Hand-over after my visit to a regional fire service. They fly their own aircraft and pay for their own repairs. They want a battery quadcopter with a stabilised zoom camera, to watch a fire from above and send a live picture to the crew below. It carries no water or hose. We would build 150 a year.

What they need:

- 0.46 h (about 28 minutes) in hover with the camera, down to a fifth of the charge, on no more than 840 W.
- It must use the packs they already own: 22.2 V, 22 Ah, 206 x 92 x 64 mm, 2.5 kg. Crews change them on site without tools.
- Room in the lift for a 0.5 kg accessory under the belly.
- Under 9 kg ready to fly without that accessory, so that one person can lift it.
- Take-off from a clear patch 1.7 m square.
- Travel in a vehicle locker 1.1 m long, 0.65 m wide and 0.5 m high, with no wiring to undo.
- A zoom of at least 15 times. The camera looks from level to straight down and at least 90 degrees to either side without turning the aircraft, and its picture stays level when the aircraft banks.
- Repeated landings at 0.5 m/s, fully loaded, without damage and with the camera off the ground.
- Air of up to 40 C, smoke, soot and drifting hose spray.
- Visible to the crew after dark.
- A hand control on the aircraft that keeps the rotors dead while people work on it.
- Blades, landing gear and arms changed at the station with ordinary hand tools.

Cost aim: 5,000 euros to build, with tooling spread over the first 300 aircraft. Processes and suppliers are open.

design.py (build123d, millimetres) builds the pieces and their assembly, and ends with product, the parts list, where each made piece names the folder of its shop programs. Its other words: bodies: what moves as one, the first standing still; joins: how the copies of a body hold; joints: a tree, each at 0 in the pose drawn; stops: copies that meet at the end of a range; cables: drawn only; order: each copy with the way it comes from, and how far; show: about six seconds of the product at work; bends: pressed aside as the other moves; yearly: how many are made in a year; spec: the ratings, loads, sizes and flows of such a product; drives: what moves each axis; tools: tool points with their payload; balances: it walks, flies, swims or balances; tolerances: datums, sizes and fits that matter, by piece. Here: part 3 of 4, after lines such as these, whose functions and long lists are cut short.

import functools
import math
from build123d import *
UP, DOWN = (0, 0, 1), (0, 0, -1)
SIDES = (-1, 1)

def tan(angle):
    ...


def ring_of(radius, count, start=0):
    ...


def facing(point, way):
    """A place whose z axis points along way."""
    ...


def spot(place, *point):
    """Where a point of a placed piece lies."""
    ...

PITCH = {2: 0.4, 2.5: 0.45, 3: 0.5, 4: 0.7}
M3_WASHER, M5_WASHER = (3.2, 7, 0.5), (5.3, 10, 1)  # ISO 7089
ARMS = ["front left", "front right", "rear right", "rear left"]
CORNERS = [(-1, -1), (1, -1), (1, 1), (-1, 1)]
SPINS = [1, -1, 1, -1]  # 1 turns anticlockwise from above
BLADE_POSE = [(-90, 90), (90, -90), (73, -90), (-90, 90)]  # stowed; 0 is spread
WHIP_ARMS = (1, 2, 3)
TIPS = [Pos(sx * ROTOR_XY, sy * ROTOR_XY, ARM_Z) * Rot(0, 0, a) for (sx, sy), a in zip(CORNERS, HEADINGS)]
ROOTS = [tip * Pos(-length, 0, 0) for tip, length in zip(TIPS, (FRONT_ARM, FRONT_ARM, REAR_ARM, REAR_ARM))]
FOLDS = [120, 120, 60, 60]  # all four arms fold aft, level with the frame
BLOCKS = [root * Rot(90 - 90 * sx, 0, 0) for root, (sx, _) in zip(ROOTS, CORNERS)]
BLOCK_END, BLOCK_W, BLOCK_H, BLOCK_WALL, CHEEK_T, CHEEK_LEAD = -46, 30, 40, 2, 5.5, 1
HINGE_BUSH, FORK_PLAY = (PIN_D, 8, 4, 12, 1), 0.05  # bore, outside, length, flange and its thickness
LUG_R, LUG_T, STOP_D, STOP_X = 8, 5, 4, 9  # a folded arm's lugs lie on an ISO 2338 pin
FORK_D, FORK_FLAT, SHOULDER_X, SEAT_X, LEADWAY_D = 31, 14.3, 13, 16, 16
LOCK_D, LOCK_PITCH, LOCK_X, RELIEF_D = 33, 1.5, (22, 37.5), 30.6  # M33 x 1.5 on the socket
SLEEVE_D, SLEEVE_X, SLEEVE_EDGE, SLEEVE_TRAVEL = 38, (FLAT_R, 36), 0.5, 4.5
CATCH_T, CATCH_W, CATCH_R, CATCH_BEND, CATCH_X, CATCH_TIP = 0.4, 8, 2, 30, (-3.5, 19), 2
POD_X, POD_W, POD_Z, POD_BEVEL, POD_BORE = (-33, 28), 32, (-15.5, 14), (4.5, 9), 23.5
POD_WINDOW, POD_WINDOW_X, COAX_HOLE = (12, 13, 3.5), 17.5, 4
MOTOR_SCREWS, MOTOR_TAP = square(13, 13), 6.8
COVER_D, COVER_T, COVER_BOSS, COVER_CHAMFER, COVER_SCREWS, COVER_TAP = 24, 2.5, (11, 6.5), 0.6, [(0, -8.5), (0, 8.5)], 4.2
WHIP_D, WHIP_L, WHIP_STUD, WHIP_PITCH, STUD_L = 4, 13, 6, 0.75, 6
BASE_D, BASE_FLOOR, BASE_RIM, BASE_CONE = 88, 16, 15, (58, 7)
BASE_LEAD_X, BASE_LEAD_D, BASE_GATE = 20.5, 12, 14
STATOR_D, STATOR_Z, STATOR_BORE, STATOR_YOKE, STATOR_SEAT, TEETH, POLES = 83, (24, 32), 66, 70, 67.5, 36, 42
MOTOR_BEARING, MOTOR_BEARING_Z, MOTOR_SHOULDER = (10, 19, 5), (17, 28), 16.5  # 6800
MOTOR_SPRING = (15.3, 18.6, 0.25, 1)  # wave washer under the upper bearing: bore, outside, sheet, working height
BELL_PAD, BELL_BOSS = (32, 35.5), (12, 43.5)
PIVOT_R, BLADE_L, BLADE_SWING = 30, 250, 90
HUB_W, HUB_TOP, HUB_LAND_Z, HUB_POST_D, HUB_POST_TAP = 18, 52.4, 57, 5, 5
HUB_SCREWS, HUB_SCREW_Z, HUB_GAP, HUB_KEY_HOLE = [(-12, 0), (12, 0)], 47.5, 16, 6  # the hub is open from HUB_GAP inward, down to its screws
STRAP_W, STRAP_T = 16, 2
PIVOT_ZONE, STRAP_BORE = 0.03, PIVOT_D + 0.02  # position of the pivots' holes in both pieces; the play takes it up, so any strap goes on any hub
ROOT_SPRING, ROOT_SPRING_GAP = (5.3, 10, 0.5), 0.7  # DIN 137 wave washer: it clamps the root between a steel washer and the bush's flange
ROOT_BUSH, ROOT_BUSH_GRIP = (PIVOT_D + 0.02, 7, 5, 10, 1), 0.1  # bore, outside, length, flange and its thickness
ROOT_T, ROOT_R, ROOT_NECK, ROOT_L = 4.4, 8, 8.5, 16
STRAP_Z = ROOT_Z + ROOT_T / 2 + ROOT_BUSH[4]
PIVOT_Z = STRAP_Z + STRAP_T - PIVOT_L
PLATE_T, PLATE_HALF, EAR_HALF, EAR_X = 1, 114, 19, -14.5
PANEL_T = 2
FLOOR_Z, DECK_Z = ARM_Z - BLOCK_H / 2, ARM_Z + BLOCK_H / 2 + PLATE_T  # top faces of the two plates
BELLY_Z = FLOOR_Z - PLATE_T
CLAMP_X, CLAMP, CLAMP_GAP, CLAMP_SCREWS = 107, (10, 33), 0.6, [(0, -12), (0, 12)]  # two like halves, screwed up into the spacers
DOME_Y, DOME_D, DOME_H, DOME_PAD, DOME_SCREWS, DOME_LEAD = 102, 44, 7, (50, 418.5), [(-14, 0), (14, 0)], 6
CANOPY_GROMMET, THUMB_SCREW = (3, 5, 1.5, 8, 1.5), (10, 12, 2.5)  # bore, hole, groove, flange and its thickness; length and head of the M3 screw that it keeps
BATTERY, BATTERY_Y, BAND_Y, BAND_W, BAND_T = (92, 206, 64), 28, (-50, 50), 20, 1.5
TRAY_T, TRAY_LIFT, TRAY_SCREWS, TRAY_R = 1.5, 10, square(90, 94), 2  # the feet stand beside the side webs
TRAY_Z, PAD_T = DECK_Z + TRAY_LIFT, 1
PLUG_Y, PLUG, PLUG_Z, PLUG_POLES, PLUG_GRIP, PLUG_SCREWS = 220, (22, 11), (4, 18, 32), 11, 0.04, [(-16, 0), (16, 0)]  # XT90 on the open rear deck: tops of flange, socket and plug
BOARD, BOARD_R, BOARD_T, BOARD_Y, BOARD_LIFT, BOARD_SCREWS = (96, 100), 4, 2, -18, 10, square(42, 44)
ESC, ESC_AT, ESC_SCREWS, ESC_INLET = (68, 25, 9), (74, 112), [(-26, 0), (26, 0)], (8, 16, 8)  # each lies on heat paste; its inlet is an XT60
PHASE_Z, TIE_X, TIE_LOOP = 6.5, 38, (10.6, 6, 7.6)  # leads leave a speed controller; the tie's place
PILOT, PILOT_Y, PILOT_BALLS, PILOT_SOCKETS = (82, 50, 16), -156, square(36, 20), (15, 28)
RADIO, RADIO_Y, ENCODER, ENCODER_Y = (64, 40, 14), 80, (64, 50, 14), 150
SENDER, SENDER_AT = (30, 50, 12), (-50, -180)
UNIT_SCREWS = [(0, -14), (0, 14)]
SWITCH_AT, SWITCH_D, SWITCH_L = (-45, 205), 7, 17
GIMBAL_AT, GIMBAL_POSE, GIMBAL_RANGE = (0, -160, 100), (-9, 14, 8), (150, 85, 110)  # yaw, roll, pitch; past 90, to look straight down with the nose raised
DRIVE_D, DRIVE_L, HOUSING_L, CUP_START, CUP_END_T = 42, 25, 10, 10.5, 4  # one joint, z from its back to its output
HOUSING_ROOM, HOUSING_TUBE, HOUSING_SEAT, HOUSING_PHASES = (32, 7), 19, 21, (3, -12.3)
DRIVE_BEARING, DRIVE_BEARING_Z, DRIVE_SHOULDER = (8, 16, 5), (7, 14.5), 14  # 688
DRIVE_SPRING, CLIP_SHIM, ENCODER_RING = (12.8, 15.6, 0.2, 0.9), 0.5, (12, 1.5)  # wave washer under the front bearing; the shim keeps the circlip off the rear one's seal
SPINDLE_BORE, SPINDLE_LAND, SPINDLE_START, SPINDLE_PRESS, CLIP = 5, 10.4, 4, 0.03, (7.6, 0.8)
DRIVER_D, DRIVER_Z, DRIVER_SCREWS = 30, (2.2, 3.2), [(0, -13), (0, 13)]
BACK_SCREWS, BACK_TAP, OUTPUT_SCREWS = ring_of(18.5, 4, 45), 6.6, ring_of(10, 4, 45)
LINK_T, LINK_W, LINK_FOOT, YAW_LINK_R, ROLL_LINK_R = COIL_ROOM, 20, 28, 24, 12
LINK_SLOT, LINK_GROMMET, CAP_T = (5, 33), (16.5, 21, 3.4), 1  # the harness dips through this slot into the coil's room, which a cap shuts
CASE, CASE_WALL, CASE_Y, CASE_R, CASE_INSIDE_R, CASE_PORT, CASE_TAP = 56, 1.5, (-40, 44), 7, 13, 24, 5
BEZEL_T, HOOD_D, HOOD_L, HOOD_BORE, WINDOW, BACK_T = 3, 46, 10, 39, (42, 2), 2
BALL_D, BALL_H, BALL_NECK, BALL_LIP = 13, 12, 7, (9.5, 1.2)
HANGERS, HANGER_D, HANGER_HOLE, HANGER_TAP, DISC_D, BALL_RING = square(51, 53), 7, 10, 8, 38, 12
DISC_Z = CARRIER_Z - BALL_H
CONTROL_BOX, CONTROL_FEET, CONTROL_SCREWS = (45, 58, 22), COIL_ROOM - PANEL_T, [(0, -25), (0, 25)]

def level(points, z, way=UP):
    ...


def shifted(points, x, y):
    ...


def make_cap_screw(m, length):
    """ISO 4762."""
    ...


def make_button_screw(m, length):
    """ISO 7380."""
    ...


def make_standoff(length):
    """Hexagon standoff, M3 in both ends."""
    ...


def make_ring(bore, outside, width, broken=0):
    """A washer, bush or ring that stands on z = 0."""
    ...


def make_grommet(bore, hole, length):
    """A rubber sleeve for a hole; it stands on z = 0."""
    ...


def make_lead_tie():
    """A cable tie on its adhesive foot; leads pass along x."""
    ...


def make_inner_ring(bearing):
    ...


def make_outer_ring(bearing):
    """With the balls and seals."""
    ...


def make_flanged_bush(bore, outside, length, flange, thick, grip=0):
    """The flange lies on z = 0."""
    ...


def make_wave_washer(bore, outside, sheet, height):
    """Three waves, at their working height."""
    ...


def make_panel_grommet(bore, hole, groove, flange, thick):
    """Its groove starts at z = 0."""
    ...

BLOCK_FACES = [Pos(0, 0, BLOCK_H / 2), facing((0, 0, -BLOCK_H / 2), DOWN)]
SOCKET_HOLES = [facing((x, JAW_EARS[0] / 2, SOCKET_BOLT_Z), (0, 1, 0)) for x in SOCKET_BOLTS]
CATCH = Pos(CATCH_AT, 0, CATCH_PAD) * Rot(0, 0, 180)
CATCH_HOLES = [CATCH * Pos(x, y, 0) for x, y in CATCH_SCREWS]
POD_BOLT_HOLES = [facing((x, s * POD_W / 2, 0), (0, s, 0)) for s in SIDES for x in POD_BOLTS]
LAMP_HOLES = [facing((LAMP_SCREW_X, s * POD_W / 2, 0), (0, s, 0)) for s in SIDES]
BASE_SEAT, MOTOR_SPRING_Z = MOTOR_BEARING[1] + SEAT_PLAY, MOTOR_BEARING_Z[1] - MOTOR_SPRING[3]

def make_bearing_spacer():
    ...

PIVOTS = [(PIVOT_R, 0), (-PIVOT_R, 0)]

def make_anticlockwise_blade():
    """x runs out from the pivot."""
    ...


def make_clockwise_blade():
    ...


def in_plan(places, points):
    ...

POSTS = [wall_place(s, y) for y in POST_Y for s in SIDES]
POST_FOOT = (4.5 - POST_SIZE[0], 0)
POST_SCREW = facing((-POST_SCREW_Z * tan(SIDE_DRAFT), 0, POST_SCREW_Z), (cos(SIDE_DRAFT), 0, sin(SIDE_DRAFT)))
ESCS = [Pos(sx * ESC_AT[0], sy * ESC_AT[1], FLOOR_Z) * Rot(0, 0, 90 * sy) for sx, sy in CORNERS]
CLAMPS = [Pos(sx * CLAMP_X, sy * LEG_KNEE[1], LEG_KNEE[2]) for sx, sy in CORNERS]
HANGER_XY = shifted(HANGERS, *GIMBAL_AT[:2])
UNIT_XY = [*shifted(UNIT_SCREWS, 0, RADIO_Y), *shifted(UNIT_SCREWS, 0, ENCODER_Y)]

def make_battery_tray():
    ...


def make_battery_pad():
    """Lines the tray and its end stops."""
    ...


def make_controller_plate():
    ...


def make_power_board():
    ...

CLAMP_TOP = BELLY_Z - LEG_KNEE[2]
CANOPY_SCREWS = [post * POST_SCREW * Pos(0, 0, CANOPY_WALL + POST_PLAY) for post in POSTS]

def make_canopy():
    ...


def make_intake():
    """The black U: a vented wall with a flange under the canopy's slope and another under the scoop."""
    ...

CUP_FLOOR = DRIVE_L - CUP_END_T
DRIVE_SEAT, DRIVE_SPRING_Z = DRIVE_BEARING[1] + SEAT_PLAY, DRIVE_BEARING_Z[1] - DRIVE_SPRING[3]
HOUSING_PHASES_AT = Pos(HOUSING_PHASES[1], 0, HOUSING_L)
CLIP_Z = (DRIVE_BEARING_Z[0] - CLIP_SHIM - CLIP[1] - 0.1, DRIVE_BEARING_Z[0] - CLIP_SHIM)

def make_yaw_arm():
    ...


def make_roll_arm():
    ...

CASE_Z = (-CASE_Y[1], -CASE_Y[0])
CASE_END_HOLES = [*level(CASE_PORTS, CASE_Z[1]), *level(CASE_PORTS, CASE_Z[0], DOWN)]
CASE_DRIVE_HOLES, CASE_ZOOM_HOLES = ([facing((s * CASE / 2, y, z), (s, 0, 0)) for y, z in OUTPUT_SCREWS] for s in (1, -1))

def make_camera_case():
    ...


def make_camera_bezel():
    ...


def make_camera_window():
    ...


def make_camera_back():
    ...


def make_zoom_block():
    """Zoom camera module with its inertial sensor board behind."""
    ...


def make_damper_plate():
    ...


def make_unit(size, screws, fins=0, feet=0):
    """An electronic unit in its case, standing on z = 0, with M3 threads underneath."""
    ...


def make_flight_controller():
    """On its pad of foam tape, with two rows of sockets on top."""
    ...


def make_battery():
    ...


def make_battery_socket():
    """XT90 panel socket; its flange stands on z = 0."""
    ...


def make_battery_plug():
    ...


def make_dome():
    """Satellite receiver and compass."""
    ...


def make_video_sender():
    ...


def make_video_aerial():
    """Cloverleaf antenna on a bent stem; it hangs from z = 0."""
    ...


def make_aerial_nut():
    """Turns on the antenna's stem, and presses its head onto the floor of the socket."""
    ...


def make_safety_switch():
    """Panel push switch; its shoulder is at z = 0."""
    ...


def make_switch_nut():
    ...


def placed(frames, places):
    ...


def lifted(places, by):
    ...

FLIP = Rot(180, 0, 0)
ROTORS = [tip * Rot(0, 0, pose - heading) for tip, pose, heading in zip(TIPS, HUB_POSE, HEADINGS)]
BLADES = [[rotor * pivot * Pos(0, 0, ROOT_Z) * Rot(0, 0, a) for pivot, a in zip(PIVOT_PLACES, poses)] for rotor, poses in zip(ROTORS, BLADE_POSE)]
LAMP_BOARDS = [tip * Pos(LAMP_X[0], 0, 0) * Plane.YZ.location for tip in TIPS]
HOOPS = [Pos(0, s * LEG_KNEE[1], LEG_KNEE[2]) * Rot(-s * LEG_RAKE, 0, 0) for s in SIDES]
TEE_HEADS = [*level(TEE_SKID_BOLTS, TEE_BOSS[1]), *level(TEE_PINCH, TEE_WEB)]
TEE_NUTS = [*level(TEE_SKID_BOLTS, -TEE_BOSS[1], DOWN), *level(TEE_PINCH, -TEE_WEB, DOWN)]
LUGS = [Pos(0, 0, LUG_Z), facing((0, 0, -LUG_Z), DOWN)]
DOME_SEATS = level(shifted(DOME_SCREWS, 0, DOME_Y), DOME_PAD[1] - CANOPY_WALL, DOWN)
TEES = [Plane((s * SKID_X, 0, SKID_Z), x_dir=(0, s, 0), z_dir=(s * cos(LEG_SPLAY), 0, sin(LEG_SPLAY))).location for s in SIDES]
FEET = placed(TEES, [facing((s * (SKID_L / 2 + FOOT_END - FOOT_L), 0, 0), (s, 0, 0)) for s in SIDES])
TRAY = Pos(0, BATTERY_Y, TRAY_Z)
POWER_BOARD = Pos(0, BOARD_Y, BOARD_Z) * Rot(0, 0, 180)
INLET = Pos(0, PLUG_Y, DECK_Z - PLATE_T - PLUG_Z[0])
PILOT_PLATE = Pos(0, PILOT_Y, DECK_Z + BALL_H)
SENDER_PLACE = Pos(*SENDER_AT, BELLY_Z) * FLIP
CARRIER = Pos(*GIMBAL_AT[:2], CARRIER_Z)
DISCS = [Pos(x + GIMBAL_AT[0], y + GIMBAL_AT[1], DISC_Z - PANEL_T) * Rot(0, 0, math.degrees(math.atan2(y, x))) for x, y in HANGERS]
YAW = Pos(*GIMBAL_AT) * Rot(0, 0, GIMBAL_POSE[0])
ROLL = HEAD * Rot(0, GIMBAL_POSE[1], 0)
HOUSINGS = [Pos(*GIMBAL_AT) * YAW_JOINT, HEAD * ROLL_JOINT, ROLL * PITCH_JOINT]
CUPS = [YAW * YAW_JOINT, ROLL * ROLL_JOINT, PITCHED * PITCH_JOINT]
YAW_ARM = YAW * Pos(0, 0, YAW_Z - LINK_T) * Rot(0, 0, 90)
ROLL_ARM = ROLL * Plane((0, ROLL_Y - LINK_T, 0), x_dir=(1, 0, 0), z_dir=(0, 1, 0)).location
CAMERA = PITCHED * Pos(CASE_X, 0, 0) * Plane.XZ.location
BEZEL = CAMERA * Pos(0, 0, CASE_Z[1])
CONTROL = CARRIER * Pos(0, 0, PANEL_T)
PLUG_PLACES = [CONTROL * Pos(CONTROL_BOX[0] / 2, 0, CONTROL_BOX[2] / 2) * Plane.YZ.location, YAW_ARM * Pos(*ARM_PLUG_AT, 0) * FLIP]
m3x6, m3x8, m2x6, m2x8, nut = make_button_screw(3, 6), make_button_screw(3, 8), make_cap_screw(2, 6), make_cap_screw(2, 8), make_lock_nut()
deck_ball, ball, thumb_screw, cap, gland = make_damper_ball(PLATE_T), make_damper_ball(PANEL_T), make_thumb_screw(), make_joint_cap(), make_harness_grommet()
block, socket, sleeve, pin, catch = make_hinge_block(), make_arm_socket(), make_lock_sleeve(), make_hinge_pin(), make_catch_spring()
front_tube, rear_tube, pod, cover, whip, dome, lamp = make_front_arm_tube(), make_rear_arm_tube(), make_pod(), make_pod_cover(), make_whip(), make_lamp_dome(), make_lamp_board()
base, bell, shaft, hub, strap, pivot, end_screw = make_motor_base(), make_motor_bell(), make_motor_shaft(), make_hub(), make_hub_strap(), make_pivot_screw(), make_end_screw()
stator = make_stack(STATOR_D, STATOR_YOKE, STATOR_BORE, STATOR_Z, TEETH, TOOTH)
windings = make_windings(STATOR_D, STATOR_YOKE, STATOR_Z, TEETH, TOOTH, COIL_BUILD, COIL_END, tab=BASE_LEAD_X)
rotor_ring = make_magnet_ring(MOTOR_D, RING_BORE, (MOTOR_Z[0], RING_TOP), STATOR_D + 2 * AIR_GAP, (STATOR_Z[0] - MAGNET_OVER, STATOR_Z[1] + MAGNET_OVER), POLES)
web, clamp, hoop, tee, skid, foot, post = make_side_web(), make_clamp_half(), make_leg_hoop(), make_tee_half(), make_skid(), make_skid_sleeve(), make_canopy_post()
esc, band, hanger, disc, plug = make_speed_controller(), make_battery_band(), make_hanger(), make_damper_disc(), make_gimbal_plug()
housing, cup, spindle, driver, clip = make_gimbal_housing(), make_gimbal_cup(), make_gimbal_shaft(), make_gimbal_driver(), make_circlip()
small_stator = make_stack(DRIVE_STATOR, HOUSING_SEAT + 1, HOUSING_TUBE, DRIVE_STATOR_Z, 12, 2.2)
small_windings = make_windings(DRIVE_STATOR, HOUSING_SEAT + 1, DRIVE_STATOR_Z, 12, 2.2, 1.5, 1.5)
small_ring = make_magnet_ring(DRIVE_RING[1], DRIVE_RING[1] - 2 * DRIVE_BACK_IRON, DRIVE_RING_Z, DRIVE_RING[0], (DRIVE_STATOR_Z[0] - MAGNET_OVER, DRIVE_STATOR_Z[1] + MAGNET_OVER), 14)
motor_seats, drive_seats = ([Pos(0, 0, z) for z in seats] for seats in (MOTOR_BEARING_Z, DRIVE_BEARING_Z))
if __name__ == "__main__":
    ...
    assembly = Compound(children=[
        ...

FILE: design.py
        *[place * pin for place in placed(ROOTS, BLOCK_FACES)],  # Hinge pin
        *[place * make_flanged_bush(*HINGE_BUSH) for place in placed(ROOTS, LUGS)],  # Hinge bush
        *[root * socket for root in ROOTS],  # Arm socket
        *[root * facing((SHOULDER_X, 0, 0), (1, 0, 0)) * make_grommet(LEADWAY_D - 2, LEADWAY_D, SEAT_X - SHOULDER_X) for root in ROOTS],  # Fold grommet
        *[root * CATCH * catch for root in ROOTS],  # Catch spring
        *[place * make_cap_screw(2, 5) for place in placed(ROOTS, lifted(CATCH_HOLES, CATCH_T))],  # Catch screw
        *[root * sleeve for root in ROOTS],  # Lock sleeve
        *[root * front_tube for root in ROOTS[:2]],  # Front arm tube
        *[root * rear_tube for root in ROOTS[2:]],  # Rear arm tube
        *[place * make_cap_screw(3, 12) for place in placed(ROOTS, SOCKET_HOLES)],  # Socket bolt
        *[tip * pod for tip in TIPS],  # Pod
        *[place * make_button_screw(3, 5) for place in placed(TIPS, POD_BOLT_HOLES)],  # Pod screw
        *[tip * Pos(0, 0, POD_Z[0]) * make_grommet(1.6, COAX_HOLE, 3.8) for tip in TIPS],  # Pod grommet
        *[tip * Pos(0, 0, POD_Z[0]) * cover for tip in TIPS],  # Pod cover
        *[place * m2x6 for place in placed(TIPS, level(COVER_SCREWS, POD_Z[0] - COVER_T, DOWN))],  # Cover screw
        *[TIPS[k] * Pos(0, 0, POD_Z[0] - COVER_BOSS[1]) * whip for k in WHIP_ARMS],  # Whip
        *[tip * dome for tip in TIPS],  # Lamp dome
        *[place * lamp for place in LAMP_BOARDS],  # Lamp board
        *[place * make_cap_screw(2, 5) for place in placed(TIPS, LAMP_HOLES)],  # Lamp screw
        *[tip * base for tip in TIPS],  # Motor base
        *[place * m3x8 for place in placed(TIPS, level(MOTOR_SCREWS, BASE_FLOOR))],  # Motor screw
        *[tip * Pos(BASE_LEAD_X, 0, POD_Z[1]) * make_grommet(BASE_LEAD_D - 1.6, BASE_LEAD_D, BASE_FLOOR - POD_Z[1]) for tip in TIPS],  # Motor grommet
        *[tip * stator for tip in TIPS],  # Motor stator
        *[tip * windings for tip in TIPS],  # Motor windings
        *[place * make_outer_ring(MOTOR_BEARING) for place in placed(TIPS, motor_seats)],  # Motor bearing outer
        *[place * make_inner_ring(MOTOR_BEARING) for place in placed(TIPS, motor_seats)],  # Motor bearing inner
        *[tip * Pos(0, 0, MOTOR_SPRING_Z) * make_wave_washer(*MOTOR_SPRING) for tip in TIPS],  # Motor wave washer

        *[rotor * shaft for rotor in ROTORS],  # Motor shaft
        *[rotor * Pos(0, 0, MOTOR_BEARING_Z[0] + MOTOR_BEARING[2]) * make_bearing_spacer() for rotor in ROTORS],  # Bearing spacer
        *[rotor * bell for rotor in ROTORS],  # Motor bell
        *[rotor * rotor_ring for rotor in ROTORS],  # Motor magnet ring
        *[rotor * Pos(0, 0, BELL_BOSS[1]) * end_screw for rotor in ROTORS],  # End screw
        *[rotor * hub for rotor in ROTORS],  # Hub
        *[place * make_cap_screw(3, 12) for place in placed(ROTORS, level(HUB_SCREWS, HUB_SCREW_Z))],  # Hub screw
        *[place * make_ring(*M5_WASHER) for place in placed(ROTORS, level(PIVOTS, HUB_TOP + ROOT_SPRING_GAP))],  # Blade washer
        *[place * make_ring(*ROOT_SPRING) for place in placed(ROTORS, level(PIVOTS, HUB_TOP))],  # Friction ring
        *[place * make_anticlockwise_blade() for place in BLADES[0] + BLADES[2]],  # Anticlockwise blade
        *[place * make_clockwise_blade() for place in BLADES[1] + BLADES[3]],  # Clockwise blade
        *[place * make_flanged_bush(*ROOT_BUSH, ROOT_BUSH_GRIP) for place in lifted(sum(BLADES, []), ROOT_T / 2)],  # Blade bush
        *[rotor * Pos(0, 0, STRAP_Z) * strap for rotor in ROTORS],  # Hub strap
        *[rotor * Pos(0, 0, STRAP_Z + STRAP_T) * make_button_screw(2.5, 6) for rotor in ROTORS],  # Strap screw
        *[place * pivot for place in placed(ROTORS, level(PIVOTS, PIVOT_Z))],  # Pivot screw
        *[place * clamp for place in placed(CLAMPS, [Pos(), FLIP])],  # Clamp half
        *[place * make_cap_screw(3, 30) for place in placed(CLAMPS, level(CLAMP_SCREWS, -CLAMP_TOP, DOWN))],  # Clamp screw
        *[place * hoop for place in HOOPS],  # Leg hoop
        *[place * tee for place in placed(TEES, [Pos(), Rot(0, 180, 0)])],  # Tee half
        *[place * skid for place in TEES],  # Skid
        *[place * make_button_screw(3, 35) for place in placed(TEES, lifted(TEE_HEADS[:2], M3_WASHER[2]))],  # Skid bolt
        *[place * make_button_screw(3, 20) for place in placed(TEES, lifted(TEE_HEADS[2:], M3_WASHER[2]))],  # Tee bolt
        *[place * make_ring(*M3_WASHER) for place in placed(TEES, TEE_HEADS + TEE_NUTS)],  # Tee washer
        *[place * nut for place in placed(TEES, lifted(TEE_NUTS, M3_WASHER[2]))],  # Tee nut
        *[place * foot for place in FEET],  # Skid sleeve
        POWER_BOARD * make_power_board(),  # Power board-1
        *[POWER_BOARD * place * make_standoff(BOARD_LIFT) for place in level(BOARD_SCREWS, -BOARD_LIFT)],  # Board standoff
        *[POWER_BOARD * place * m3x6 for place in level(BOARD_SCREWS, -BOARD_LIFT - PLATE_T, DOWN) + level(BOARD_SCREWS, BOARD_T)],  # Board screw
        *[place * esc for place in ESCS],  # Speed controller
        *[place * Pos(TIE_X, 0, 0) * make_lead_tie() for place in ESCS],  # Lead tie
        Pos(0, RADIO_Y, FLOOR_Z) * make_unit(RADIO, UNIT_SCREWS, fins=4),  # Command radio-1
        Pos(0, ENCODER_Y, FLOOR_Z) * make_unit(ENCODER, UNIT_SCREWS, fins=7),  # Video encoder-1
        *[place * m3x6 for place in level(in_plan(ESCS, ESC_SCREWS) + UNIT_XY, BELLY_Z, DOWN)],  # Unit screw
        SENDER_PLACE * make_video_sender(),  # Video sender-1
        *[place * m3x6 for place in level(shifted(UNIT_SCREWS, *SENDER_AT), FLOOR_Z)],  # Sender screw
        Pos(*SENDER_AT, BELLY_Z - SENDER[2]) * make_video_aerial(),  # Video aerial-1
        Pos(*SENDER_AT, BELLY_Z - SENDER[2]) * make_aerial_nut(),  # Aerial nut-1
        TRAY * make_battery_tray(),  # Battery tray-1
        *[TRAY * place * make_standoff(TRAY_LIFT) for place in level(TRAY_SCREWS, -TRAY_LIFT)],  # Tray standoff
        *[TRAY * place * m3x6 for place in level(TRAY_SCREWS, -TRAY_LIFT - PLATE_T, DOWN) + level(TRAY_SCREWS, TRAY_T)],  # Tray screw
        TRAY * Pos(0, 0, TRAY_T) * make_battery_pad(),  # Tray pad-1
        TRAY * Pos(0, 0, TRAY_T + PAD_T) * make_battery(),  # Battery-1
        *[TRAY * Pos(0, y, 0) * band for y in BAND_Y],  # Battery strap
        INLET * make_battery_socket(),  # Battery socket-1
        *[place * m3x6 for place in level(shifted(PLUG_SCREWS, 0, PLUG_Y), DECK_Z)],  # Socket screw
        INLET * make_battery_plug(),  # Battery plug-1
        *[PILOT_PLATE * place * deck_ball for place in level(PILOT_BALLS, -BALL_H)],  # Controller damper
        PILOT_PLATE * make_controller_plate(),  # Controller plate-1
        PILOT_PLATE * Pos(0, 0, PANEL_T) * make_flight_controller(),  # Flight controller-1
        Pos(*SWITCH_AT, DECK_Z - PLATE_T) * make_safety_switch(),  # Safety switch-1
        Pos(*SWITCH_AT, DECK_Z) * make_switch_nut(),  # Switch nut-1
        *[place * post for place in POSTS],  # Canopy post
        *[place * m3x6 for place in placed(POSTS, level([POST_FOOT], -PLATE_T, DOWN))],  # Post screw
        Pos() * make_canopy(),  # Canopy-1
        Pos() * make_intake(),  # Intake-1
        *[place * make_panel_grommet(*CANOPY_GROMMET) for place in placed(POSTS, [POST_SCREW])],  # Canopy grommet
        *[place * thumb_screw for place in placed(POSTS, lifted([POST_SCREW], CANOPY_GROMMET[2] + CANOPY_GROMMET[4]))],  # Canopy screw
        Pos(0, DOME_Y, DOME_PAD[1]) * make_dome(),  # Satellite dome-1
        *[place * make_ring(*M3_WASHER) for place in DOME_SEATS],  # Dome washer
        *[place * m3x6 for place in lifted(DOME_SEATS, M3_WASHER[2])],  # Dome screw
        *[place * hanger for place in level(HANGER_XY, DISC_Z)],  # Hanger
        *[place * m3x8 for place in level(HANGER_XY, FLOOR_Z) + level(HANGER_XY, DISC_Z - PANEL_T, DOWN)],  # Hanger screw
        *[place * disc for place in DISCS],  # Damper disc
        *[place * ball for place in placed(DISCS, level(ring_of(BALL_RING, 3), PANEL_T))],  # Gimbal damper
        CARRIER * make_damper_plate(),  # Damper plate-1
        CONTROL * make_unit(CONTROL_BOX, CONTROL_SCREWS, feet=CONTROL_FEET),  # Gimbal control box-1
        *[CARRIER * place * m3x6 for place in level(CONTROL_SCREWS, 0, DOWN)],  # Box screw
        *[place * plug for place in PLUG_PLACES],  # Gimbal plug
        *[place * housing for place in HOUSINGS],  # Gimbal housing
        *[place * gland for place in HOUSINGS[1:]],  # Harness grommet
        *[place * cap for place in lifted(HOUSINGS[1:], -LINK_T - CAP_T)],  # Joint cap
        *[place * HOUSING_PHASES_AT * FLIP * make_grommet(1.9, HOUSING_PHASES[0], 3) for place in HOUSINGS],  # Phase grommet
        *[place * small_stator for place in HOUSINGS],  # Gimbal stator
        *[place * small_windings for place in HOUSINGS],  # Gimbal windings
        *[place * make_outer_ring(DRIVE_BEARING) for place in placed(HOUSINGS, drive_seats)],  # Gimbal bearing outer
        *[place * make_inner_ring(DRIVE_BEARING) for place in placed(HOUSINGS, drive_seats)],  # Gimbal bearing inner
        *[place * make_wave_washer(*DRIVE_SPRING) for place in lifted(HOUSINGS, DRIVE_SPRING_Z)],  # Gimbal wave washer
        *[place * driver for place in HOUSINGS],  # Gimbal driver
        *[place * m2x8 for place in placed(HOUSINGS, level(DRIVER_SCREWS, DRIVER_Z[0], DOWN))],  # Driver screw
        *[HOUSINGS[0] * place * m2x8 for place in level(BACK_SCREWS, -PANEL_T, DOWN)],  # Yaw screw
        *[place * make_cap_screw(2, 14) for place in placed(HOUSINGS[1:], level(BACK_SCREWS, -LINK_T - CAP_T, DOWN))],  # Housing screw
        *[place * cup for place in CUPS],  # Gimbal cup
        *[place * small_ring for place in CUPS],  # Gimbal magnet ring
        *[place * spindle for place in CUPS],  # Gimbal shaft
        *[place * Pos(0, 0, CLIP_Z[1] - CLIP[1]) * clip for place in CUPS],  # Circlip
        *[place * make_ring(DRIVE_BEARING[0] + 0.04, DRIVE_BEARING[0] + 2, CLIP_SHIM) for place in lifted(CUPS, CLIP_Z[1])],  # Clip shim
        *[place * Pos(0, 0, SPINDLE_START) * make_ring(DRIVE_BEARING[0] + 0.04, *ENCODER_RING) for place in CUPS],  # Encoder ring
        *[place * Pos(0, 0, CUP_FLOOR) * make_grommet(LINK_GROMMET[2], SPINDLE_BORE, CUP_END_T + CASE_WALL) for place in CUPS],  # Shaft grommet
        *[place * make_grommet(LINK_GROMMET[2], SPINDLE_BORE, LINK_T - CASE_WALL) for place in lifted(CUPS[:2], DRIVE_L + CASE_WALL)],  # Link grommet
        *[place * make_cap_screw(2, 12) for place in placed(CUPS[:2], level(OUTPUT_SCREWS, DRIVE_L + LINK_T))],  # Output screw
        *[CUPS[2] * place * m2x6 for place in level(OUTPUT_SCREWS, DRIVE_L + CASE_WALL)],  # Pitch screw
        YAW_ARM * make_yaw_arm(),  # Yaw arm-1
        ROLL_ARM * make_roll_arm(),  # Roll arm-1
        CAMERA * make_camera_case(),  # Camera case-1
        CAMERA * make_zoom_block(),  # Zoom block-1
        *[CAMERA * place * m3x6 for place in CASE_ZOOM_HOLES],  # Zoom screw
        BEZEL * make_camera_bezel(),  # Camera bezel-1
        BEZEL * Pos(0, 0, BEZEL_T + HOOD_L - WINDOW[1] - 1) * make_camera_window(),  # Camera window-1
        CAMERA * Pos(0, 0, CASE_Z[0] - BACK_T) * make_camera_back(),  # Camera back-1
        *[CAMERA * place * m2x6 for place in lifted(CASE_END_HOLES[:4], BEZEL_T) + lifted(CASE_END_HOLES[4:], BACK_T)],  # Case screw
    ])


# ---- what the product is made of
def made(folder, material, finish, **more):
    return dict(folder=folder, material=material, finish=finish, **more)


def bought(name, grams, finish, material, **more):
    return dict(bought=name, grams=grams, finish=finish, material=material, **more)


def screw(name, finish="blackened steel"):
    return dict(bought=name, finish=finish)


def threads(places, m, depth, male=False, pitch=None):
    return [{"male": male, "d": m, "pitch": pitch or PITCH[m], "from": spot(p, 0, 0, 0), "to": spot(p, 0, 0, -depth)} for p in places]


def pivot_holes(seat, z, d, size):
    """Tolerances of a piece that takes both pivots; its two holes are finished in one set-up."""
    return {"general": "ISO 2768-mK", "datums": [(0, STRAP_W / 2 - 1, seat), (*PIVOTS[0], z), (*PIVOTS[1], z)],
            "features": [{"at": (*at, z), "d": d, "size": size, "position": PIVOT_ZONE} for at in PIVOTS]}


def standoff(length, grams):
    return bought(f"aluminium hexagon standoff M3 x {length}, female-female", grams, BLACK, "aluminium",
                  threads=threads([Pos(0, 0, length), FLIP], 3, min(8, length / 2)))


def unit(name, grams, screws, finish="dark grey paint", more=()):
    return bought(name, grams, finish, "aluminium case, circuit board", threads=[*threads(level(screws, 0, DOWN), 3, 5.5), *more])


ALLOY, LAMINATE, BLACK, NYLON = "aluminium 6061-T6", "phenolic laminate", "black anodised", "#1c1c1e plastic"
MOTOR = "frameless brushless outrunner motor set 8308, 36 slots, 42 poles, 250 KV, 22.2 V, 33 A, 1.2 N m peak"
DRIVE = "frameless brushless gimbal motor set 3405, 12 slots, 14 poles, 12 V, 1 A, 0.1 N m peak"
AERIAL = "cloverleaf antenna 5.8 GHz with its coupling nut, M6 x 0.75"
CARBON = "carbon fibre and epoxy"
FINE_STUD = threads([Pos(0, 0, STUD_L)], WHIP_STUD, STUD_L, True, WHIP_PITCH)
TOP_RPM, TOP_THRUST, BLADE_PULL = 4000, 41, 660  # the speed controllers' limit, and the newtons that a rotor lifts and a blade pulls there

PIECES = {
    "Bottom plate": made("bottom_plate", ALLOY, BLACK), "Top plate": made("top_plate", ALLOY, BLACK),
    "Side web": made("side_web", ALLOY, BLACK), "Front web": made("front_web", ALLOY, BLACK), "Rear web": made("rear_web", ALLOY, BLACK),
    "Web grommet": bought("rubber grommet for a 30 mm hole, 26 bore, 1 mm panel", 1.3, "black rubber", "rubber"),
    "Spacer": standoff(BLOCK_H, 2.5), "Board standoff": standoff(BOARD_LIFT, 0.6), "Tray standoff": standoff(TRAY_LIFT, 0.6),
    "Arm socket": made("arm_socket", ALLOY, BLACK, threads=threads([facing((LOCK_X[1], 0, 0), (1, 0, 0))], LOCK_D, LOCK_X[1] - LOCK_X[0], True, LOCK_PITCH)),
    "Lock sleeve": made("lock_sleeve", ALLOY, BLACK, threads=threads([facing((SLEEVE_X[1], 0, 0), (1, 0, 0))], LOCK_D, SLEEVE_X[1] - SLEEVE_X[0], False, LOCK_PITCH)),
    "Hinge block": made("hinge_block", ALLOY, BLACK), "Catch spring": made("catch_spring", "stainless spring steel 301", "stainless steel", flexible=True),
    "Hinge pin": made("hinge_pin", "stainless steel 303", "stainless steel"), "Stop pin": dict(bought=f"ISO2338 {STOP_D}x{BLOCK_H}"), "Hinge dowel": dict(bought="ISO2338 3x6"),
    "Hinge bush": bought("flanged composite bush 6 x 8 x 4, flange 12", 1.13, "tin-plated steel", "steel strip with bronze and PTFE lining"),
    "Front arm tube": bought("roll-wrapped carbon fibre tube 25 x 21, 359 long", 80, NYLON, CARBON), "Rear arm tube": bought("roll-wrapped carbon fibre tube 25 x 21, 311 long", 70, NYLON, CARBON),
    "Pod": made("pod", ALLOY, BLACK), "Pod cover": made("pod_cover", ALLOY, BLACK, threads=threads([Pos()], WHIP_STUD, COVER_BOSS[1], False, WHIP_PITCH)),
    "Lamp dome": made("lamp_dome", "acrylic", "#d8d8d2 plastic"), "Lamp board": made("lamp_board", "FR4", "white plastic"),
    "Whip": bought("stub antenna 2.4 GHz, M6 x 0.75 foot", 2, NYLON, "brass and TPE", threads=FINE_STUD),
    "Motor base": made("motor_base", ALLOY, BLACK), "Motor bell": made("motor_bell", ALLOY, BLACK),
    "Motor shaft": made("motor_shaft", "stainless steel 303", "stainless steel"), "Bearing spacer": made("bearing_spacer", "stainless steel 303", "stainless steel"),
    "Motor stator": bought(MOTOR, 62, "steel", "laminated silicon steel"), "Motor windings": bought(MOTOR, 44, "copper", "varnished copper"),
    "Motor magnet ring": bought(MOTOR, 68, "blackened steel", "steel ring with neodymium magnets"),
    "Motor bearing outer": dict(bought="BEARING 6800"), "Motor bearing inner": dict(bought="BEARING 6800"),  # 6800-2RS, with rubber seals
    "Motor wave washer": bought("wave spring washer for a 19 mm bearing, 18.6 x 15.3 x 0.25, 25 N", 0.17, "blackened spring steel", "spring steel", flexible=True),
    "Hub": made("hub", ALLOY, BLACK), "Hub strap": made("hub_strap", ALLOY, BLACK),
    "Anticlockwise blade": made("anticlockwise_blade", "PA6-GF30", "#3c3d40 plastic"),
    "Clockwise blade": made("clockwise_blade", "PA6-GF30", "#3c3d40 plastic"),
    "Blade washer": screw("ISO7089 M5", "stainless steel"), "Friction ring": dict(bought="DIN137 M5"),
    "Blade bush": bought("flanged sintered bronze bush 5 x 7 x 5, flange 10 x 1", 0.95, "bronze", "sintered bronze"),
    "Pivot screw": bought("shoulder screw 5 x 12, M4, 12.9", 4.3, "blackened steel", "alloy steel 12.9", threads=threads([Pos(0, 0, -2)], 4, 6, True)),
    "Clamp half": made("clamp_half", ALLOY, BLACK), "Leg hoop": made("leg_hoop", ALLOY, BLACK), "Tee half": made("tee_half", "PA12", NYLON),
    "Skid": bought("roll-wrapped carbon fibre tube 20 x 18, 464 long", 43, NYLON, CARBON), "Skid sleeve": made("skid_sleeve", "foam", "black rubber"),
    "Power board": made("power_board", "FR4", "green plastic"),
    "Speed controller": unit("brushless speed controller 6S 22.2 V, 40 A, 60 A peak, with speed limit, opto-coupled input, XT60 inlet and bullet sockets", 34, ESC_SCREWS, "#a02020 paint"),
    "Command radio": unit("command and telemetry radio 2.4 GHz, three antenna ports, 5 V 3 W", 38, UNIT_SCREWS),
    "Video encoder": unit("HDMI video encoder 12 V 4 W", 48, UNIT_SCREWS),
    "Video sender": unit("video transmitter 5.8 GHz, 12 V 4 W", 26, UNIT_SCREWS, more=threads([Pos(0, 0, SENDER[2])], WHIP_STUD, STUD_L + 1, False, WHIP_PITCH)),
    "Video aerial": bought(AERIAL, 9, "gold", "gilt brass"), "Aerial nut": bought(AERIAL, 3, "gold", "gilt brass", threads=FINE_STUD),
    "Battery tray": made("battery_tray", "aluminium 5052-H32", BLACK),
    "Battery": bought("lithium polymer battery pack 6S 22.2 V 22 Ah 25C, with 150 A fuse, protection board and thermistor", 2490, "#2c3340 plastic", "lithium polymer"),
    "Tray pad": bought("self-adhesive neoprene foam sheet 1 mm, 92 x 216", 4, "black rubber", "foam"),
    "Lead tie": bought("nylon tie 2.5 x 100 on a self-adhesive foot", 0.6, NYLON, "PA6"),
    **{name: bought(f"rubber sleeve grommet for a {hole} mm hole", grams, "black rubber", "rubber") for name, hole, grams in (
        ("Fold grommet", LEADWAY_D, 0.2), ("Motor grommet", BASE_LEAD_D, 0.1), ("Pod grommet", COAX_HOLE, 0.05),
        ("Phase grommet", HOUSING_PHASES[0], 0.02), ("Shaft grommet", SPINDLE_BORE, 0.1), ("Link grommet", SPINDLE_BORE, 0.1))},
    "Harness grommet": bought("split rubber grommet for a 5 x 8 slot", 0.17, "black rubber", "rubber"),
    "Canopy grommet": bought("rubber mounting grommet for an M3 screw, 5 mm hole, flange 8", 0.19, "black rubber", "rubber"),
    "Canopy screw": bought("knurled thumb screw DIN 653 M3 x 10", 2.6, "blackened steel", "steel", threads=threads([Pos()], 3, THUMB_SCREW[0], True)),
    "Battery strap": bought("hook-and-loop battery strap 20 x 400", 7, "black fabric", "fabric"),
    "Battery socket": bought("XT90 panel socket, 90 A, 120 A peak", 14, "yellow plastic", "PA6 and gilt brass", threads=threads(level(PLUG_SCREWS, PLUG_Z[0]), 3, PLUG_Z[0])),
    "Battery plug": bought("XT90-S anti-spark plug, 90 A, 120 A peak", 12, "yellow plastic", "PA6 and gilt brass"),
    **{name: bought(f"silicone damping ball 13 x 12, for 7 mm holes in {plates} mm plates", 1.3, "black rubber", "silicone") for name, plates in (("Controller damper", "1 and 2"), ("Gimbal damper", "2"))},
    "Controller plate": made("controller_plate", LAMINATE, NYLON),
    "Flight controller": bought("flight controller with two inertial sensors and barometer, 5 V 2.5 W, on foam tape", 40, "#303236 plastic", "ABS case, circuit board"),
    "Safety switch": bought("latching panel push switch M7 x 0.75, 24 V 1 A", 3, NYLON, "PA6 and brass", threads=threads([Pos(0, 0, 6)], SWITCH_D, 6, True, 0.75)),
    "Switch nut": bought("panel nut M7 x 0.75", 0.8, "nickel", "brass", threads=threads([Pos(0, 0, 2)], SWITCH_D, 2, False, 0.75)),
    "Canopy": made("canopy", "ABS", "#e8540c paint"), "Intake": made("intake", "PA12", "#101010 plastic"), "Canopy post": made("canopy_post", ALLOY, BLACK),
    "Satellite dome": bought("GNSS receiver with compass, 5 V 0.5 W", 16, NYLON, "ABS case, circuit board", threads=threads(level(DOME_SCREWS, 0, DOWN), 3, 5.5)),
    "Hanger": made("hanger", ALLOY, BLACK), "Damper disc": made("damper_disc", LAMINATE, NYLON), "Damper plate": made("damper_plate", LAMINATE, NYLON),
    "Gimbal control box": unit("three-axis gimbal controller with HD-SDI input, HDMI output and card slot, 12 V 6 W", 42, CONTROL_SCREWS, "black paint"),
    "Gimbal plug": bought("keyed in-line plug and socket, 5 A", 0.8, "#b01818 plastic", "PA6"),
    "Gimbal housing": made("gimbal_housing", ALLOY, BLACK), "Gimbal cup": made("gimbal_cup", ALLOY, BLACK), "Gimbal shaft": made("gimbal_shaft", "stainless steel 303", "stainless steel"),
    "Gimbal stator": bought(DRIVE, 11, "steel", "laminated silicon steel"), "Gimbal windings": bought(DRIVE, 8, "copper", "varnished copper"),
    "Gimbal magnet ring": bought(DRIVE, 11, "nickel", "steel ring with neodymium magnets"),
    "Gimbal bearing outer": dict(bought="BEARING 688"), "Gimbal bearing inner": dict(bought="BEARING 688"),  # with rubber seals that don't rub
    "Gimbal wave washer": bought("wave spring washer for a 16 mm bearing, 15.6 x 12.8 x 0.2, 20 N", 0.1, "blackened spring steel", "spring steel", flexible=True),
    "Clip shim": bought("precision shim ring 8 x 10 x 0.5", 0.11, "stainless steel", "stainless steel"), "Joint cap": made("joint_cap", ALLOY, BLACK),
    "Gimbal driver": bought("gimbal motor driver and magnetic encoder board, 12 V 1.5 A", 2.5, "green paint", "circuit board"),
    "Encoder ring": bought("diametric encoder ring magnet 12 x 8 x 1.5", 0.7, "nickel", "neodymium"),
    "Circlip": bought("shaft circlip DIN 471 8 x 0.8, groove 7.6 x 0.9", 0.24, "blackened spring steel", "spring steel", flexible=True),
    "Yaw arm": made("yaw_arm", "aluminium 5052-H32", BLACK), "Roll arm": made("roll_arm", "aluminium 5052-H32", BLACK),
    "Camera case": made("camera_case", ALLOY, BLACK), "Camera bezel": made("camera_bezel", ALLOY, BLACK), "Camera back": made("camera_back", ALLOY, BLACK),
    "Camera window": bought("coated glass window 42 x 2", 7, "#10141c plastic", "glass"),
    "Zoom block": bought("18x zoom camera module 1080p with HD-SDI output and inertial sensor, 12 V 3 W", 140, "dark grey paint", "steel case, glass, circuit board",
                         threads=threads(lifted(CASE_ZOOM_HOLES, -CASE_WALL), 3, 6)),
    # screws in metal are set in medium thread locker; none is used beside ABS or acrylic, on the canopy, dome and lamp screws. The joins leave that out
    **{name: screw("ISO7380 M3x8") for name in ("Spacer screw", "Motor screw", "Hanger screw")},
    **{name: screw("ISO7380 M3x6") for name in ("Lower hinge screw", "Upper hinge screw", "Post screw", "Board screw", "Unit screw", "Sender screw", "Tray screw", "Socket screw", "Dome screw",
                                                "Box screw", "Zoom screw")},
    **{name: screw("ISO4762 M2x6") for name in ("Cover screw", "Pitch screw", "Case screw")},
    **{name: screw("ISO4762 M2x8") for name in ("Yaw screw", "Driver screw")},
    **{name: screw("ISO4762 M2x5", "stainless steel") for name in ("Lamp screw", "Catch screw")},
    "Housing screw": screw("ISO4762 M2x14"), "Output screw": screw("ISO4762 M2x12"), "Dome washer": screw("NYLON M3", "white plastic"),
    "Socket bolt": screw("ISO4762 M3x12", "stainless steel"), "Pod screw": screw("ISO7380 M3x5", "stainless steel"), "Tee nut": screw("ISO10511 M3", "stainless steel"),
    "End screw": screw("ISO10642 M4x12"), "Hub screw": screw("ISO4762 M3x12"), "Strap screw": screw("ISO7380 M2.5x6"), "Clamp screw": screw("ISO4762 M3x30"),
    "Skid bolt": screw("ISO7380 M3x35", "stainless steel"), "Tee bolt": screw("ISO7380 M3x20", "stainless steel"), "Tee washer": screw("ISO7089 M3", "stainless steel"),
}


def of(name, k=0, each=1):
    """The copies that belong to the k-th arm, joint or side, which has each of them."""
    return [f"{name}-{k * each + n + 1}" for n in range(each)]


def one(name, k=0):
    return f"{name}-{k + 1}"


def every(name, count):
    return of(name, 0, count)


def way(place, *direction):
    return tuple(round(v, 6) for v in (Location((0, 0, 0), place.orientation) * Pos(*direction)).position)


def put(copies, direction=None, travel=30, **more):
    copies = [copies] if isinstance(copies, str) else copies
    return {"put": copies, "from": direction, "travel": travel, **more} if direction else {"put": copies, **more}


def group(name, steps, direction=None, travel=30, **more):
    return [{"group": name, "steps": steps}, put("@" + name, direction, travel, **more)]


def tube_of(k):
    return one("Front arm tube", k) if k < 2 else one("Rear arm tube", k - 2)


def blades_of(k):
    return of("Anticlockwise blade" if SPINS[k] > 0 else "Clockwise blade", k // 2, 2)


def whip_of(k):
    return [one("Whip", WHIP_ARMS.index(k))] if k in WHIP_ARMS else []


def bearing(kind, k, n):
    return [of(f"{kind} bearing {ring}", k, 2)[n] for ring in ("outer", "inner")]


# ---- what moves, and what is joined
WEBS = [*every("Side web", 2), "Front web-1", "Rear web-1"]
BODIES, JOINS, JOINTS, STOPS, DRIVES = {"frame": ["Bottom plate-1"]}, [], [], [], []
for k, arm in enumerate(ARMS):
    root, tip, rotor = ROOTS[k], TIPS[k], ROTORS[k]
    BODIES[f"{arm} arm"] = [tube_of(k), *whip_of(k), *of("Motor screw", k, 4), *of("Pod screw", k, 4), *[one(n, k) for n in ("Arm socket", "Fold grommet", "Catch spring")],
                            *[one(n, k) for n in ("Pod", "Pod cover", "Lamp dome", "Lamp board", "Motor base", "Motor stator", "Motor windings", "Motor wave washer", "Motor grommet", "Pod grommet")],
                            *[c for n in ("Hinge bush", "Socket bolt", "Catch screw", "Cover screw", "Lamp screw", "Motor bearing outer") for c in of(n, k, 2)]]
    BODIES[f"{arm} sleeve"] = [one("Lock sleeve", k)]
    BODIES[f"{arm} rotor"] = [*[one(n, k) for n in ("Motor shaft", "Bearing spacer", "Motor bell", "Motor magnet ring", "End screw", "Hub", "Hub strap", "Strap screw")],
                              *[c for n in ("Motor bearing inner", "Hub screw", "Pivot screw", "Blade washer", "Friction ring") for c in of(n, k, 2)]]
    JOINS += [*[[c, one("Hinge block", k), "press"] for c in (*of("Hinge pin", k, 2), *of("Hinge dowel", k, 2), one("Stop pin", k))], *[[c, one("Arm socket", k), "press"] for c in of("Hinge bush", k, 2)],
              [tube_of(k), one("Arm socket", k), "clamp"], [tube_of(k), one("Pod", k), "glue"], [one("Lamp board", k), one("Lamp dome", k), "glue"],
              [one("Motor stator", k), one("Motor base", k), "glue"], [one("Motor magnet ring", k), one("Motor bell", k), "glue"],
              *[[c, one("Motor base", k), "glue"] for c in of("Motor bearing outer", k, 2)], *[[c, one("Motor shaft", k), "press"] for c in of("Motor bearing inner", k, 2)],
              *[[one("Leg hoop", k // 2), cap, "clamp"] for cap in (of("Clamp half", k, 2)[1], of("Tee half", CORNERS[k][0] > 0, 2)[0])],
              [one("Fold grommet", k), one("Arm socket", k), "press"], [WEBS[k], "Bottom plate-1", "glue"], [one("Web grommet", k), WEBS[CORNERS[k][0] > 0], "snap"],
              [one("Motor grommet", k), one("Motor base", k), "press"], [one("Pod grommet", k), one("Pod", k), "press"], [one("Lead tie", k), "Bottom plate-1", "glue"],
              [one("Skid sleeve", k), one("Skid", k // 2), "press"], [one("Canopy grommet", k), "Canopy-1", "snap"],
              [one("Controller damper", k), "Top plate-1", "snap"], [one("Controller damper", k), "Controller plate-1", "snap"],
              *[[c, plate, "snap"] for c in of("Gimbal damper", k, 3) for plate in (one("Damper disc", k), "Damper plate-1")]]
    unscrewed = 360 * SLEEVE_TRAVEL / LOCK_PITCH
    JOINTS += [{"name": f"{arm} fold", "type": "hinge", "on": "frame", "moves": f"{arm} arm", "at": spot(root, 0, 0, 0), "axis": way(BLOCKS[k], 0, 0, 1), "range": [0, FOLDS[k]],
                "after": {f"{arm} lock": unscrewed}, "holds_by": [one("Lock sleeve", k), one("Hinge block", k)]},
               {"name": f"{arm} lock", "type": "screw", "on": f"{arm} arm", "moves": f"{arm} sleeve", "at": spot(root, 0, 0, 0), "axis": way(root, 1, 0, 0), "pitch": LOCK_PITCH,
                "range": [0, unscrewed], "holds_by": [one("Catch spring", k), one("Lock sleeve", k)]},
               {"name": f"{arm} rotor", "type": "hinge", "on": f"{arm} arm", "moves": f"{arm} rotor", "at": spot(tip, 0, 0, STATOR_Z[0]), "axis": (0, 0, SPINS[k])}]
    STOPS += [{"joint": f"{arm} fold", "at": at, "between": [one("Arm socket", k), one(end, k)]} for at, end in ((0, "Hinge block"), (FOLDS[k], "Stop pin"))]
    STOPS += [{"joint": f"{arm} lock", "at": at, "between": [one("Lock sleeve", k), one(end, k)]} for at, end in ((0, "Hinge block"), (unscrewed, "Arm socket"))]
    DRIVES += [{"joint": f"{arm} rotor", "by": [one("Motor stator", k), one("Motor magnet ring", k)], "rated": 0.7, "peak": 1.2, "speed": 6 * TOP_RPM, "brake": False}]
    for n, (blade, pose) in enumerate(zip(blades_of(k), BLADE_POSE[k])):
        name = f"{arm} blade {n + 1}"
        BODIES[name] = [blade, of("Blade bush", k, 2)[n]]
        JOINS += [[of("Blade bush", k, 2)[n], blade, "press"]]
        swing = [-BLADE_SWING - pose, BLADE_SWING - pose]
        JOINTS += [{"name": name, "type": "hinge", "on": f"{arm} rotor", "moves": name, "at": spot(BLADES[k][n], 0, 0, 0), "axis": UP, "range": swing,
                    "holds_by": [of("Blade washer", k, 2)[n], blade]}]
        STOPS += [{"joint": name, "at": at, "between": [blade, one("Hub", k)]} for at in swing]


def fixed_half(k):
    return [*[one(n, k) for n in ("Gimbal housing", "Gimbal stator", "Gimbal windings", "Gimbal driver", "Gimbal wave washer", "Phase grommet")], *of("Gimbal bearing outer", k, 2), *of("Driver screw", k, 2),
            one("Harness grommet", k - 1), one("Joint cap", k - 1), *of("Housing screw", k - 1, 4)]


def moving_half(k):
    return [*[one(n, k) for n in ("Gimbal cup", "Gimbal magnet ring", "Gimbal shaft", "Shaft grommet", "Circlip", "Clip shim", "Encoder ring")], *of("Gimbal bearing inner", k, 2)]


BODIES["yaw arm"] = [*moving_half(0), *of("Output screw", 0, 4), "Yaw arm-1", "Link grommet-1", "Gimbal plug-2", *fixed_half(1)]
BODIES["roll arm"] = [*moving_half(1), *of("Output screw", 1, 4), "Roll arm-1", "Link grommet-2", *fixed_half(2)]
BODIES["camera"] = [*moving_half(2), *every("Pitch screw", 4), "Camera case-1", "Zoom block-1", "Camera bezel-1", "Camera window-1", "Camera back-1", *every("Zoom screw", 4), *every("Case screw", 8)]
GIMBAL_BODIES = ["frame", "yaw arm", "roll arm", "camera"]

for k, (name, axis) in enumerate((("yaw", UP), ("roll", way(YAW, 0, 1, 0)), ("pitch", way(ROLL, 1, 0, 0)))):
    JOINTS += [{"name": name, "type": "hinge", "on": GIMBAL_BODIES[k], "moves": GIMBAL_BODIES[k + 1], "at": spot(HOUSINGS[k], 0, 0, HOUSING_L), "axis": axis,
                "range": [-GIMBAL_RANGE[k] - GIMBAL_POSE[k], GIMBAL_RANGE[k] - GIMBAL_POSE[k]]}]
    DRIVES += [{"joint": name, "by": [one("Gimbal stator", k), one("Gimbal magnet ring", k)], "rated": 0.06, "peak": 0.1, "speed": 300, "brake": False}]
    JOINS += [[one("Gimbal stator", k), one("Gimbal housing", k), "glue"], [one("Gimbal magnet ring", k), one("Gimbal cup", k), "glue"],
              [one("Phase grommet", k), one("Gimbal housing", k), "press"], [one("Shaft grommet", k), one("Gimbal shaft", k), "press"],
              [one("Gimbal shaft", k), one("Gimbal cup", k), "press"], [one("Encoder ring", k), one("Gimbal shaft", k), "glue"], [one("Circlip", k), one("Gimbal shaft", k), "snap"],
              *[[c, one("Gimbal housing", k), "glue"] for c in of("Gimbal bearing outer", k, 2)], *[[c, one("Gimbal shaft", k), "press"] for c in of("Gimbal bearing inner", k, 2)]]
JOINS += [["Intake-1", "Canopy-1", "glue"], ["Camera window-1", "Camera bezel-1", "glue"], ["Tray pad-1", "Battery tray-1", "glue"],
          ["Harness grommet-1", "Yaw arm-1", "glue"], ["Harness grommet-2", "Roll arm-1", "glue"], ["Link grommet-1", "Yaw arm-1", "press"], ["Link grommet-2", "Roll arm-1", "press"],
          ["Flight controller-1", "Controller plate-1", "glue"], ["Gimbal plug-1", "Gimbal control box-1", "glue"], ["Gimbal plug-2", "Yaw arm-1", "glue"],  # foam tape that peels off
          ["Battery plug-1", "Battery socket-1", "press"],  # held by its sprung contacts and pulled by hand
          *[[band, held, "tie"] for band in every("Battery strap", 2) for held in ("Battery-1", "Battery tray-1")]]  # closed by hook and loop


# ---- order of assembly
def arm_steps(k):
    """The tube is clamped with block and motor lying on one surface plate, which sets the motor upright."""
    out, inward, across, back = (way(ROOTS[k], *to) for to in ((1, 0, 0), (-1, 0, 0), (0, 1, 0), (0, -1, 0)))
    arm = ARMS[k]
    steps = [put(one("Arm socket", k)), put(one("Lock sleeve", k), inward, 50), *[put(c, side, 10) for c, side in zip(of("Hinge bush", k, 2), (UP, DOWN))], put(one("Fold grommet", k), out, 50),
             put(one("Catch spring", k), UP, 10), put(of("Catch screw", k, 2), UP, 10), put(one("Hinge block", k), inward, 30),
             *[put(c, side, 15) for c, side in zip(of("Hinge pin", k, 2), (UP, DOWN))], put(one("Stop pin", k), UP, 45), put(of("Hinge dowel", k, 2), DOWN, 10), put(tube_of(k), out, 50),
             put(one("Pod", k), out, 40), put(of("Pod screw", k, 4)[:2], back, 10), put(of("Pod screw", k, 4)[2:], across, 10),
             put(one("Pod grommet", k), DOWN, 10), put(one("Pod cover", k), DOWN, 10), put(of("Cover screw", k, 2), DOWN, 10), *[put(c, DOWN, 10) for c in whip_of(k)],
             *group(f"{arm} lamp", [put(one("Lamp dome", k)), put(one("Lamp board", k), inward, 10)], out, 15),
             put(of("Lamp screw", k, 2)[0], back, 10), put(of("Lamp screw", k, 2)[1], across, 10),
             *group(f"{arm} motor base", [put(one("Motor base", k)), put(bearing("Motor", k, 0), DOWN, 20), put(one("Motor shaft", k), DOWN, 35),
                                          put([one("Bearing spacer", k), one("Motor wave washer", k)], UP, 20), put(bearing("Motor", k, 1), UP, 15), put(one("Motor grommet", k), UP),
                                          put([one("Motor stator", k), one("Motor windings", k)], UP, 20)], UP, 20),
             put(of("Motor screw", k, 4), UP),
             # the bell is balanced with its ring
             *group(f"{arm} bell", [put(one("Motor bell", k)), put(one("Motor magnet ring", k), DOWN, 10)], UP), put(one("End screw", k), UP, 15), put(of("Socket bolt", k, 2), across, 15)]
    return [*group(f"{arm} arm", steps, UP, 50), put(of("Lower hinge screw", k, 4), DOWN, 12)]


def propeller_steps(k):
    """The blades are paired by their moments, and the propeller is balanced on a mandrel before it goes on."""
    steps = [put(one("Hub", k)), put(of("Friction ring", k, 2), UP, 15), put(of("Blade washer", k, 2), UP, 15), put(blades_of(k), UP), put(of("Blade bush", k, 2), UP, 10),
             put(one("Hub strap", k), UP, 10), put([one("Strap screw", k), *of("Pivot screw", k, 2)], UP, 25)]
    return [*group(f"{ARMS[k]} propeller", steps, UP, 10), put(of("Hub screw", k, 2), UP, 30)]


def gear_steps():
    """The landing gear is built aside and hangs on eight screws."""
    steps = [put(every("Leg hoop", 2))]
    for side, tee in enumerate(TEES):
        out, inward, (outer, inner), washers = way(tee, 0, 0, 1), way(tee, 0, 0, -1), of("Tee half", side, 2), of("Tee washer", side, 10)
        steps += [put(inner, inward), put(one("Skid", side), out), put(outer, out), put(washers[:5], out, 20), put(of("Skid bolt", side, 2) + of("Tee bolt", side, 3), out, 40),
                  put(washers[5:], inward, 20), put(of("Tee nut", side, 5), inward, 15), *[put(c, way(tee, s, 0, 0), 40) for c, s in zip(of("Skid sleeve", side, 2), SIDES)]]
    halves = every("Clamp half", 8)
    return [*group("landing gear", [*steps, put(halves[::2], UP, 15)], DOWN, 20), put(halves[1::2], DOWN, 15), put(every("Clamp screw", 8), DOWN, 35)]


def joint_steps(k):
    """One gimbal joint. Each bearing is pressed onto the shaft by its inner ring, with the cup's face on the anvil; the outer rings slide into the housing."""
    front, back = way(HOUSINGS[k], 0, 0, 1), way(HOUSINGS[k], 0, 0, -1)
    rotor = [put(one("Gimbal cup", k)), put(one("Gimbal shaft", k), back, 20), put(bearing("Gimbal", k, 1), back, 20), put(one("Gimbal magnet ring", k), back, 20)]
    return [put(one("Gimbal housing", k)), put(one("Phase grommet", k), front, 15), put(one("Gimbal wave washer", k), front, 10),
            put([one("Gimbal stator", k), one("Gimbal windings", k)], front, 12), *group(f"gimbal rotor {k + 1}", rotor, front, 20), put(bearing("Gimbal", k, 0), back, 15),
            put(one("Clip shim", k), back, 10), put(one("Circlip", k), back, 10), put(one("Encoder ring", k), back, 10), put(one("Shaft grommet", k), front, 10),
            put(one("Gimbal driver", k), back, 10), put(of("Driver screw", k, 2), back, 12)]


def gimbal_steps():
    """Each harness is threaded from the output end and plugged in at the open back of its joint; grommet and cap go on last."""
    front, back = ([way(h, 0, 0, s) for h in HOUSINGS] for s in (1, -1))
    ahead, behind = way(CAMERA, 0, 0, 1), way(CAMERA, 0, 0, -1)
    camera = [*joint_steps(2), put("Camera case-1", front[2], 10), put(every("Pitch screw", 4), path=[way(CAMERA, -12, 0, 0), way(CAMERA, 0, 0, 60)]),
              put("Zoom block-1", ahead, 90), put(every("Zoom screw", 4), front[2], 10), put("Camera bezel-1", ahead, 10), put("Camera window-1", ahead, 10),
              put(of("Case screw", 0, 4), ahead, 20), put("Camera back-1", behind, 10), put(of("Case screw", 1, 4), behind, 10)]
    return [put("Damper plate-1"), *group("yaw joint", joint_steps(0), DOWN, 10), put(every("Yaw screw", 4), UP, 10),
            put("Gimbal control box-1", UP, 10), put(every("Box screw", 2), DOWN, 35), put("Gimbal plug-1", (1, 0, 0), 10),
            put(every("Gimbal damper", 12), DOWN, 10), put(every("Damper disc", 4), DOWN, 10),
            put("Yaw arm-1", DOWN, 10), put(of("Output screw", 0, 4), DOWN, 15), put(["Link grommet-1", "Gimbal plug-2"], DOWN, 10),
            *group("roll joint", joint_steps(1), front[1], 10), put("Harness grommet-1", back[1], 10), put("Joint cap-1", back[1], 10), put(of("Housing screw", 0, 4), back[1], 20),
            put("Roll arm-1", front[1], 10), put([*of("Output screw", 1, 4), "Link grommet-2"], front[1], 15),
            *group("camera", camera, front[2], 60), put("Harness grommet-2", back[2], 10), put("Joint cap-2", back[2], 10), put(of("Housing screw", 1, 4), back[2], 20)]


ORDER = [put("Bottom plate-1"), put(WEBS[2:], UP, 10), put(WEBS[:2], UP, 50), *[put(one("Web grommet", k), (-sx, 0, 0), 10) for k, (sx, _) in enumerate(CORNERS)],
         put([*every("Hanger", 4), "Video sender-1"], DOWN, 10), put([*of("Hanger screw", 0, 4), *every("Sender screw", 2)], UP, 50),
         put([*every("Lead tie", 4), *every("Speed controller", 4), "Command radio-1", "Video encoder-1", *every("Board standoff", 4)], UP, 50),
         put([*of("Board screw", 0, 4), *every("Unit screw", 12)], DOWN, 12), put("Power board-1", UP, 50), put(of("Board screw", 1, 4), UP, 50),
         *[step for k in range(4) for step in arm_steps(k)],
         *group("deck", [put("Top plate-1"), put([*every("Spacer", 8), "Safety switch-1", "Battery socket-1"], DOWN, 20),
                         put([*every("Spacer screw", 8), "Switch nut-1", *every("Socket screw", 2)], UP, 12),
                         put([*every("Tray standoff", 4), *every("Canopy post", 4), *every("Controller damper", 4)], UP, 20),
                         put([*of("Tray screw", 0, 4), *every("Post screw", 4)], DOWN, 15)], UP, 50), put(every("Upper hinge screw", 16), UP, 12),
         put(["Battery tray-1", "Controller plate-1"], UP, 20), put([*of("Tray screw", 1, 4), "Flight controller-1"], UP, 20), *gear_steps(),
         *group("gimbal", gimbal_steps(), DOWN, 40), put(of("Hanger screw", 1, 4), DOWN, 10), put(["Video aerial-1", "Aerial nut-1"], DOWN, 7),
         put("Tray pad-1", UP, 20), put("Battery-1", UP, 30), put(every("Battery strap", 2), in_place="tied"),
         *group("canopy", [put("Canopy-1"), put("Intake-1", DOWN, 150), put("Satellite dome-1", UP, 10), put(every("Dome washer", 2), DOWN, 110), put(every("Dome screw", 2), DOWN, 110),
                           *[put(one("Canopy grommet", k), way(place, 0, 0, 1), 12) for k, place in enumerate(CANOPY_SCREWS)]], UP, 170),
         *[put(one("Canopy screw", k), way(place, 0, 0, 1), 12) for k, place in enumerate(CANOPY_SCREWS)],
         *[step for k in range(4) for step in propeller_steps(k)], put("Battery plug-1", UP, 20)]


# ---- harness
def on(body, place, *corners):
    return [(body, Vector(spot(place, *corner))) for corner in corners]


def inboard(*corners):
    return on("frame", Pos(), *corners)


def cable(d, finish, *runs, radius=None):
    """A cable along straight runs, rounded at each corner."""
    corners = [corner for run in runs for corner in run]
    ways = [(b - a).normalized() for (_, a), (_, b) in zip(corners, corners[1:])]
    through = [(*corners[0], ways[0])]
    for (body, at), before, after in zip(corners[1:], ways, ways[1:]):
        reach = (radius or 3.3 * d) * tan(before.get_angle(after) / 2)
        through += [(body, at - before * reach, before), (body, at + after * reach, after)] if reach > 0.5 else [(body, at, (before + after).normalized())]
    through += [(*corners[-1], ways[-1])]
    return {"d": d, "finish": finish, "through": [[body, [round(v, 2) for v in at], [round(v, 4) for v in to]] for body, at, to in through]}


def rising(x, y, z, top):
    return inboard((x, y, z), (x, y, top))


def from_board(pad, top):
    return rising(*spot(POWER_BOARD, *pad, BOARD_T), top)


def from_pilot(column, row, top=DECK_Z + 40):
    return rising(column * PILOT_SOCKETS[0], PILOT_Y + row * PILOT_SOCKETS[1] / 2, DECK_Z + BALL_H + PANEL_T + PILOT[2] - 1.5, top)


def into_unit(x, y, z):
    """Down from z and into the front face of a unit on the floor."""
    return inboard((x, y - 14, z), (x, y - 14, FLOOR_Z + 7), (x, y, FLOOR_Z + 7))


def through_tie(k, v, lane):
    """Over the speed controller, through the tie that takes the pull, and out to the arm."""
    z = ESC[2] + 0.8
    return [*on("frame", ESCS[k], (10, v, ESC[2] + 8), (26, v, z)), *through_fold(k, v, z, lane)]
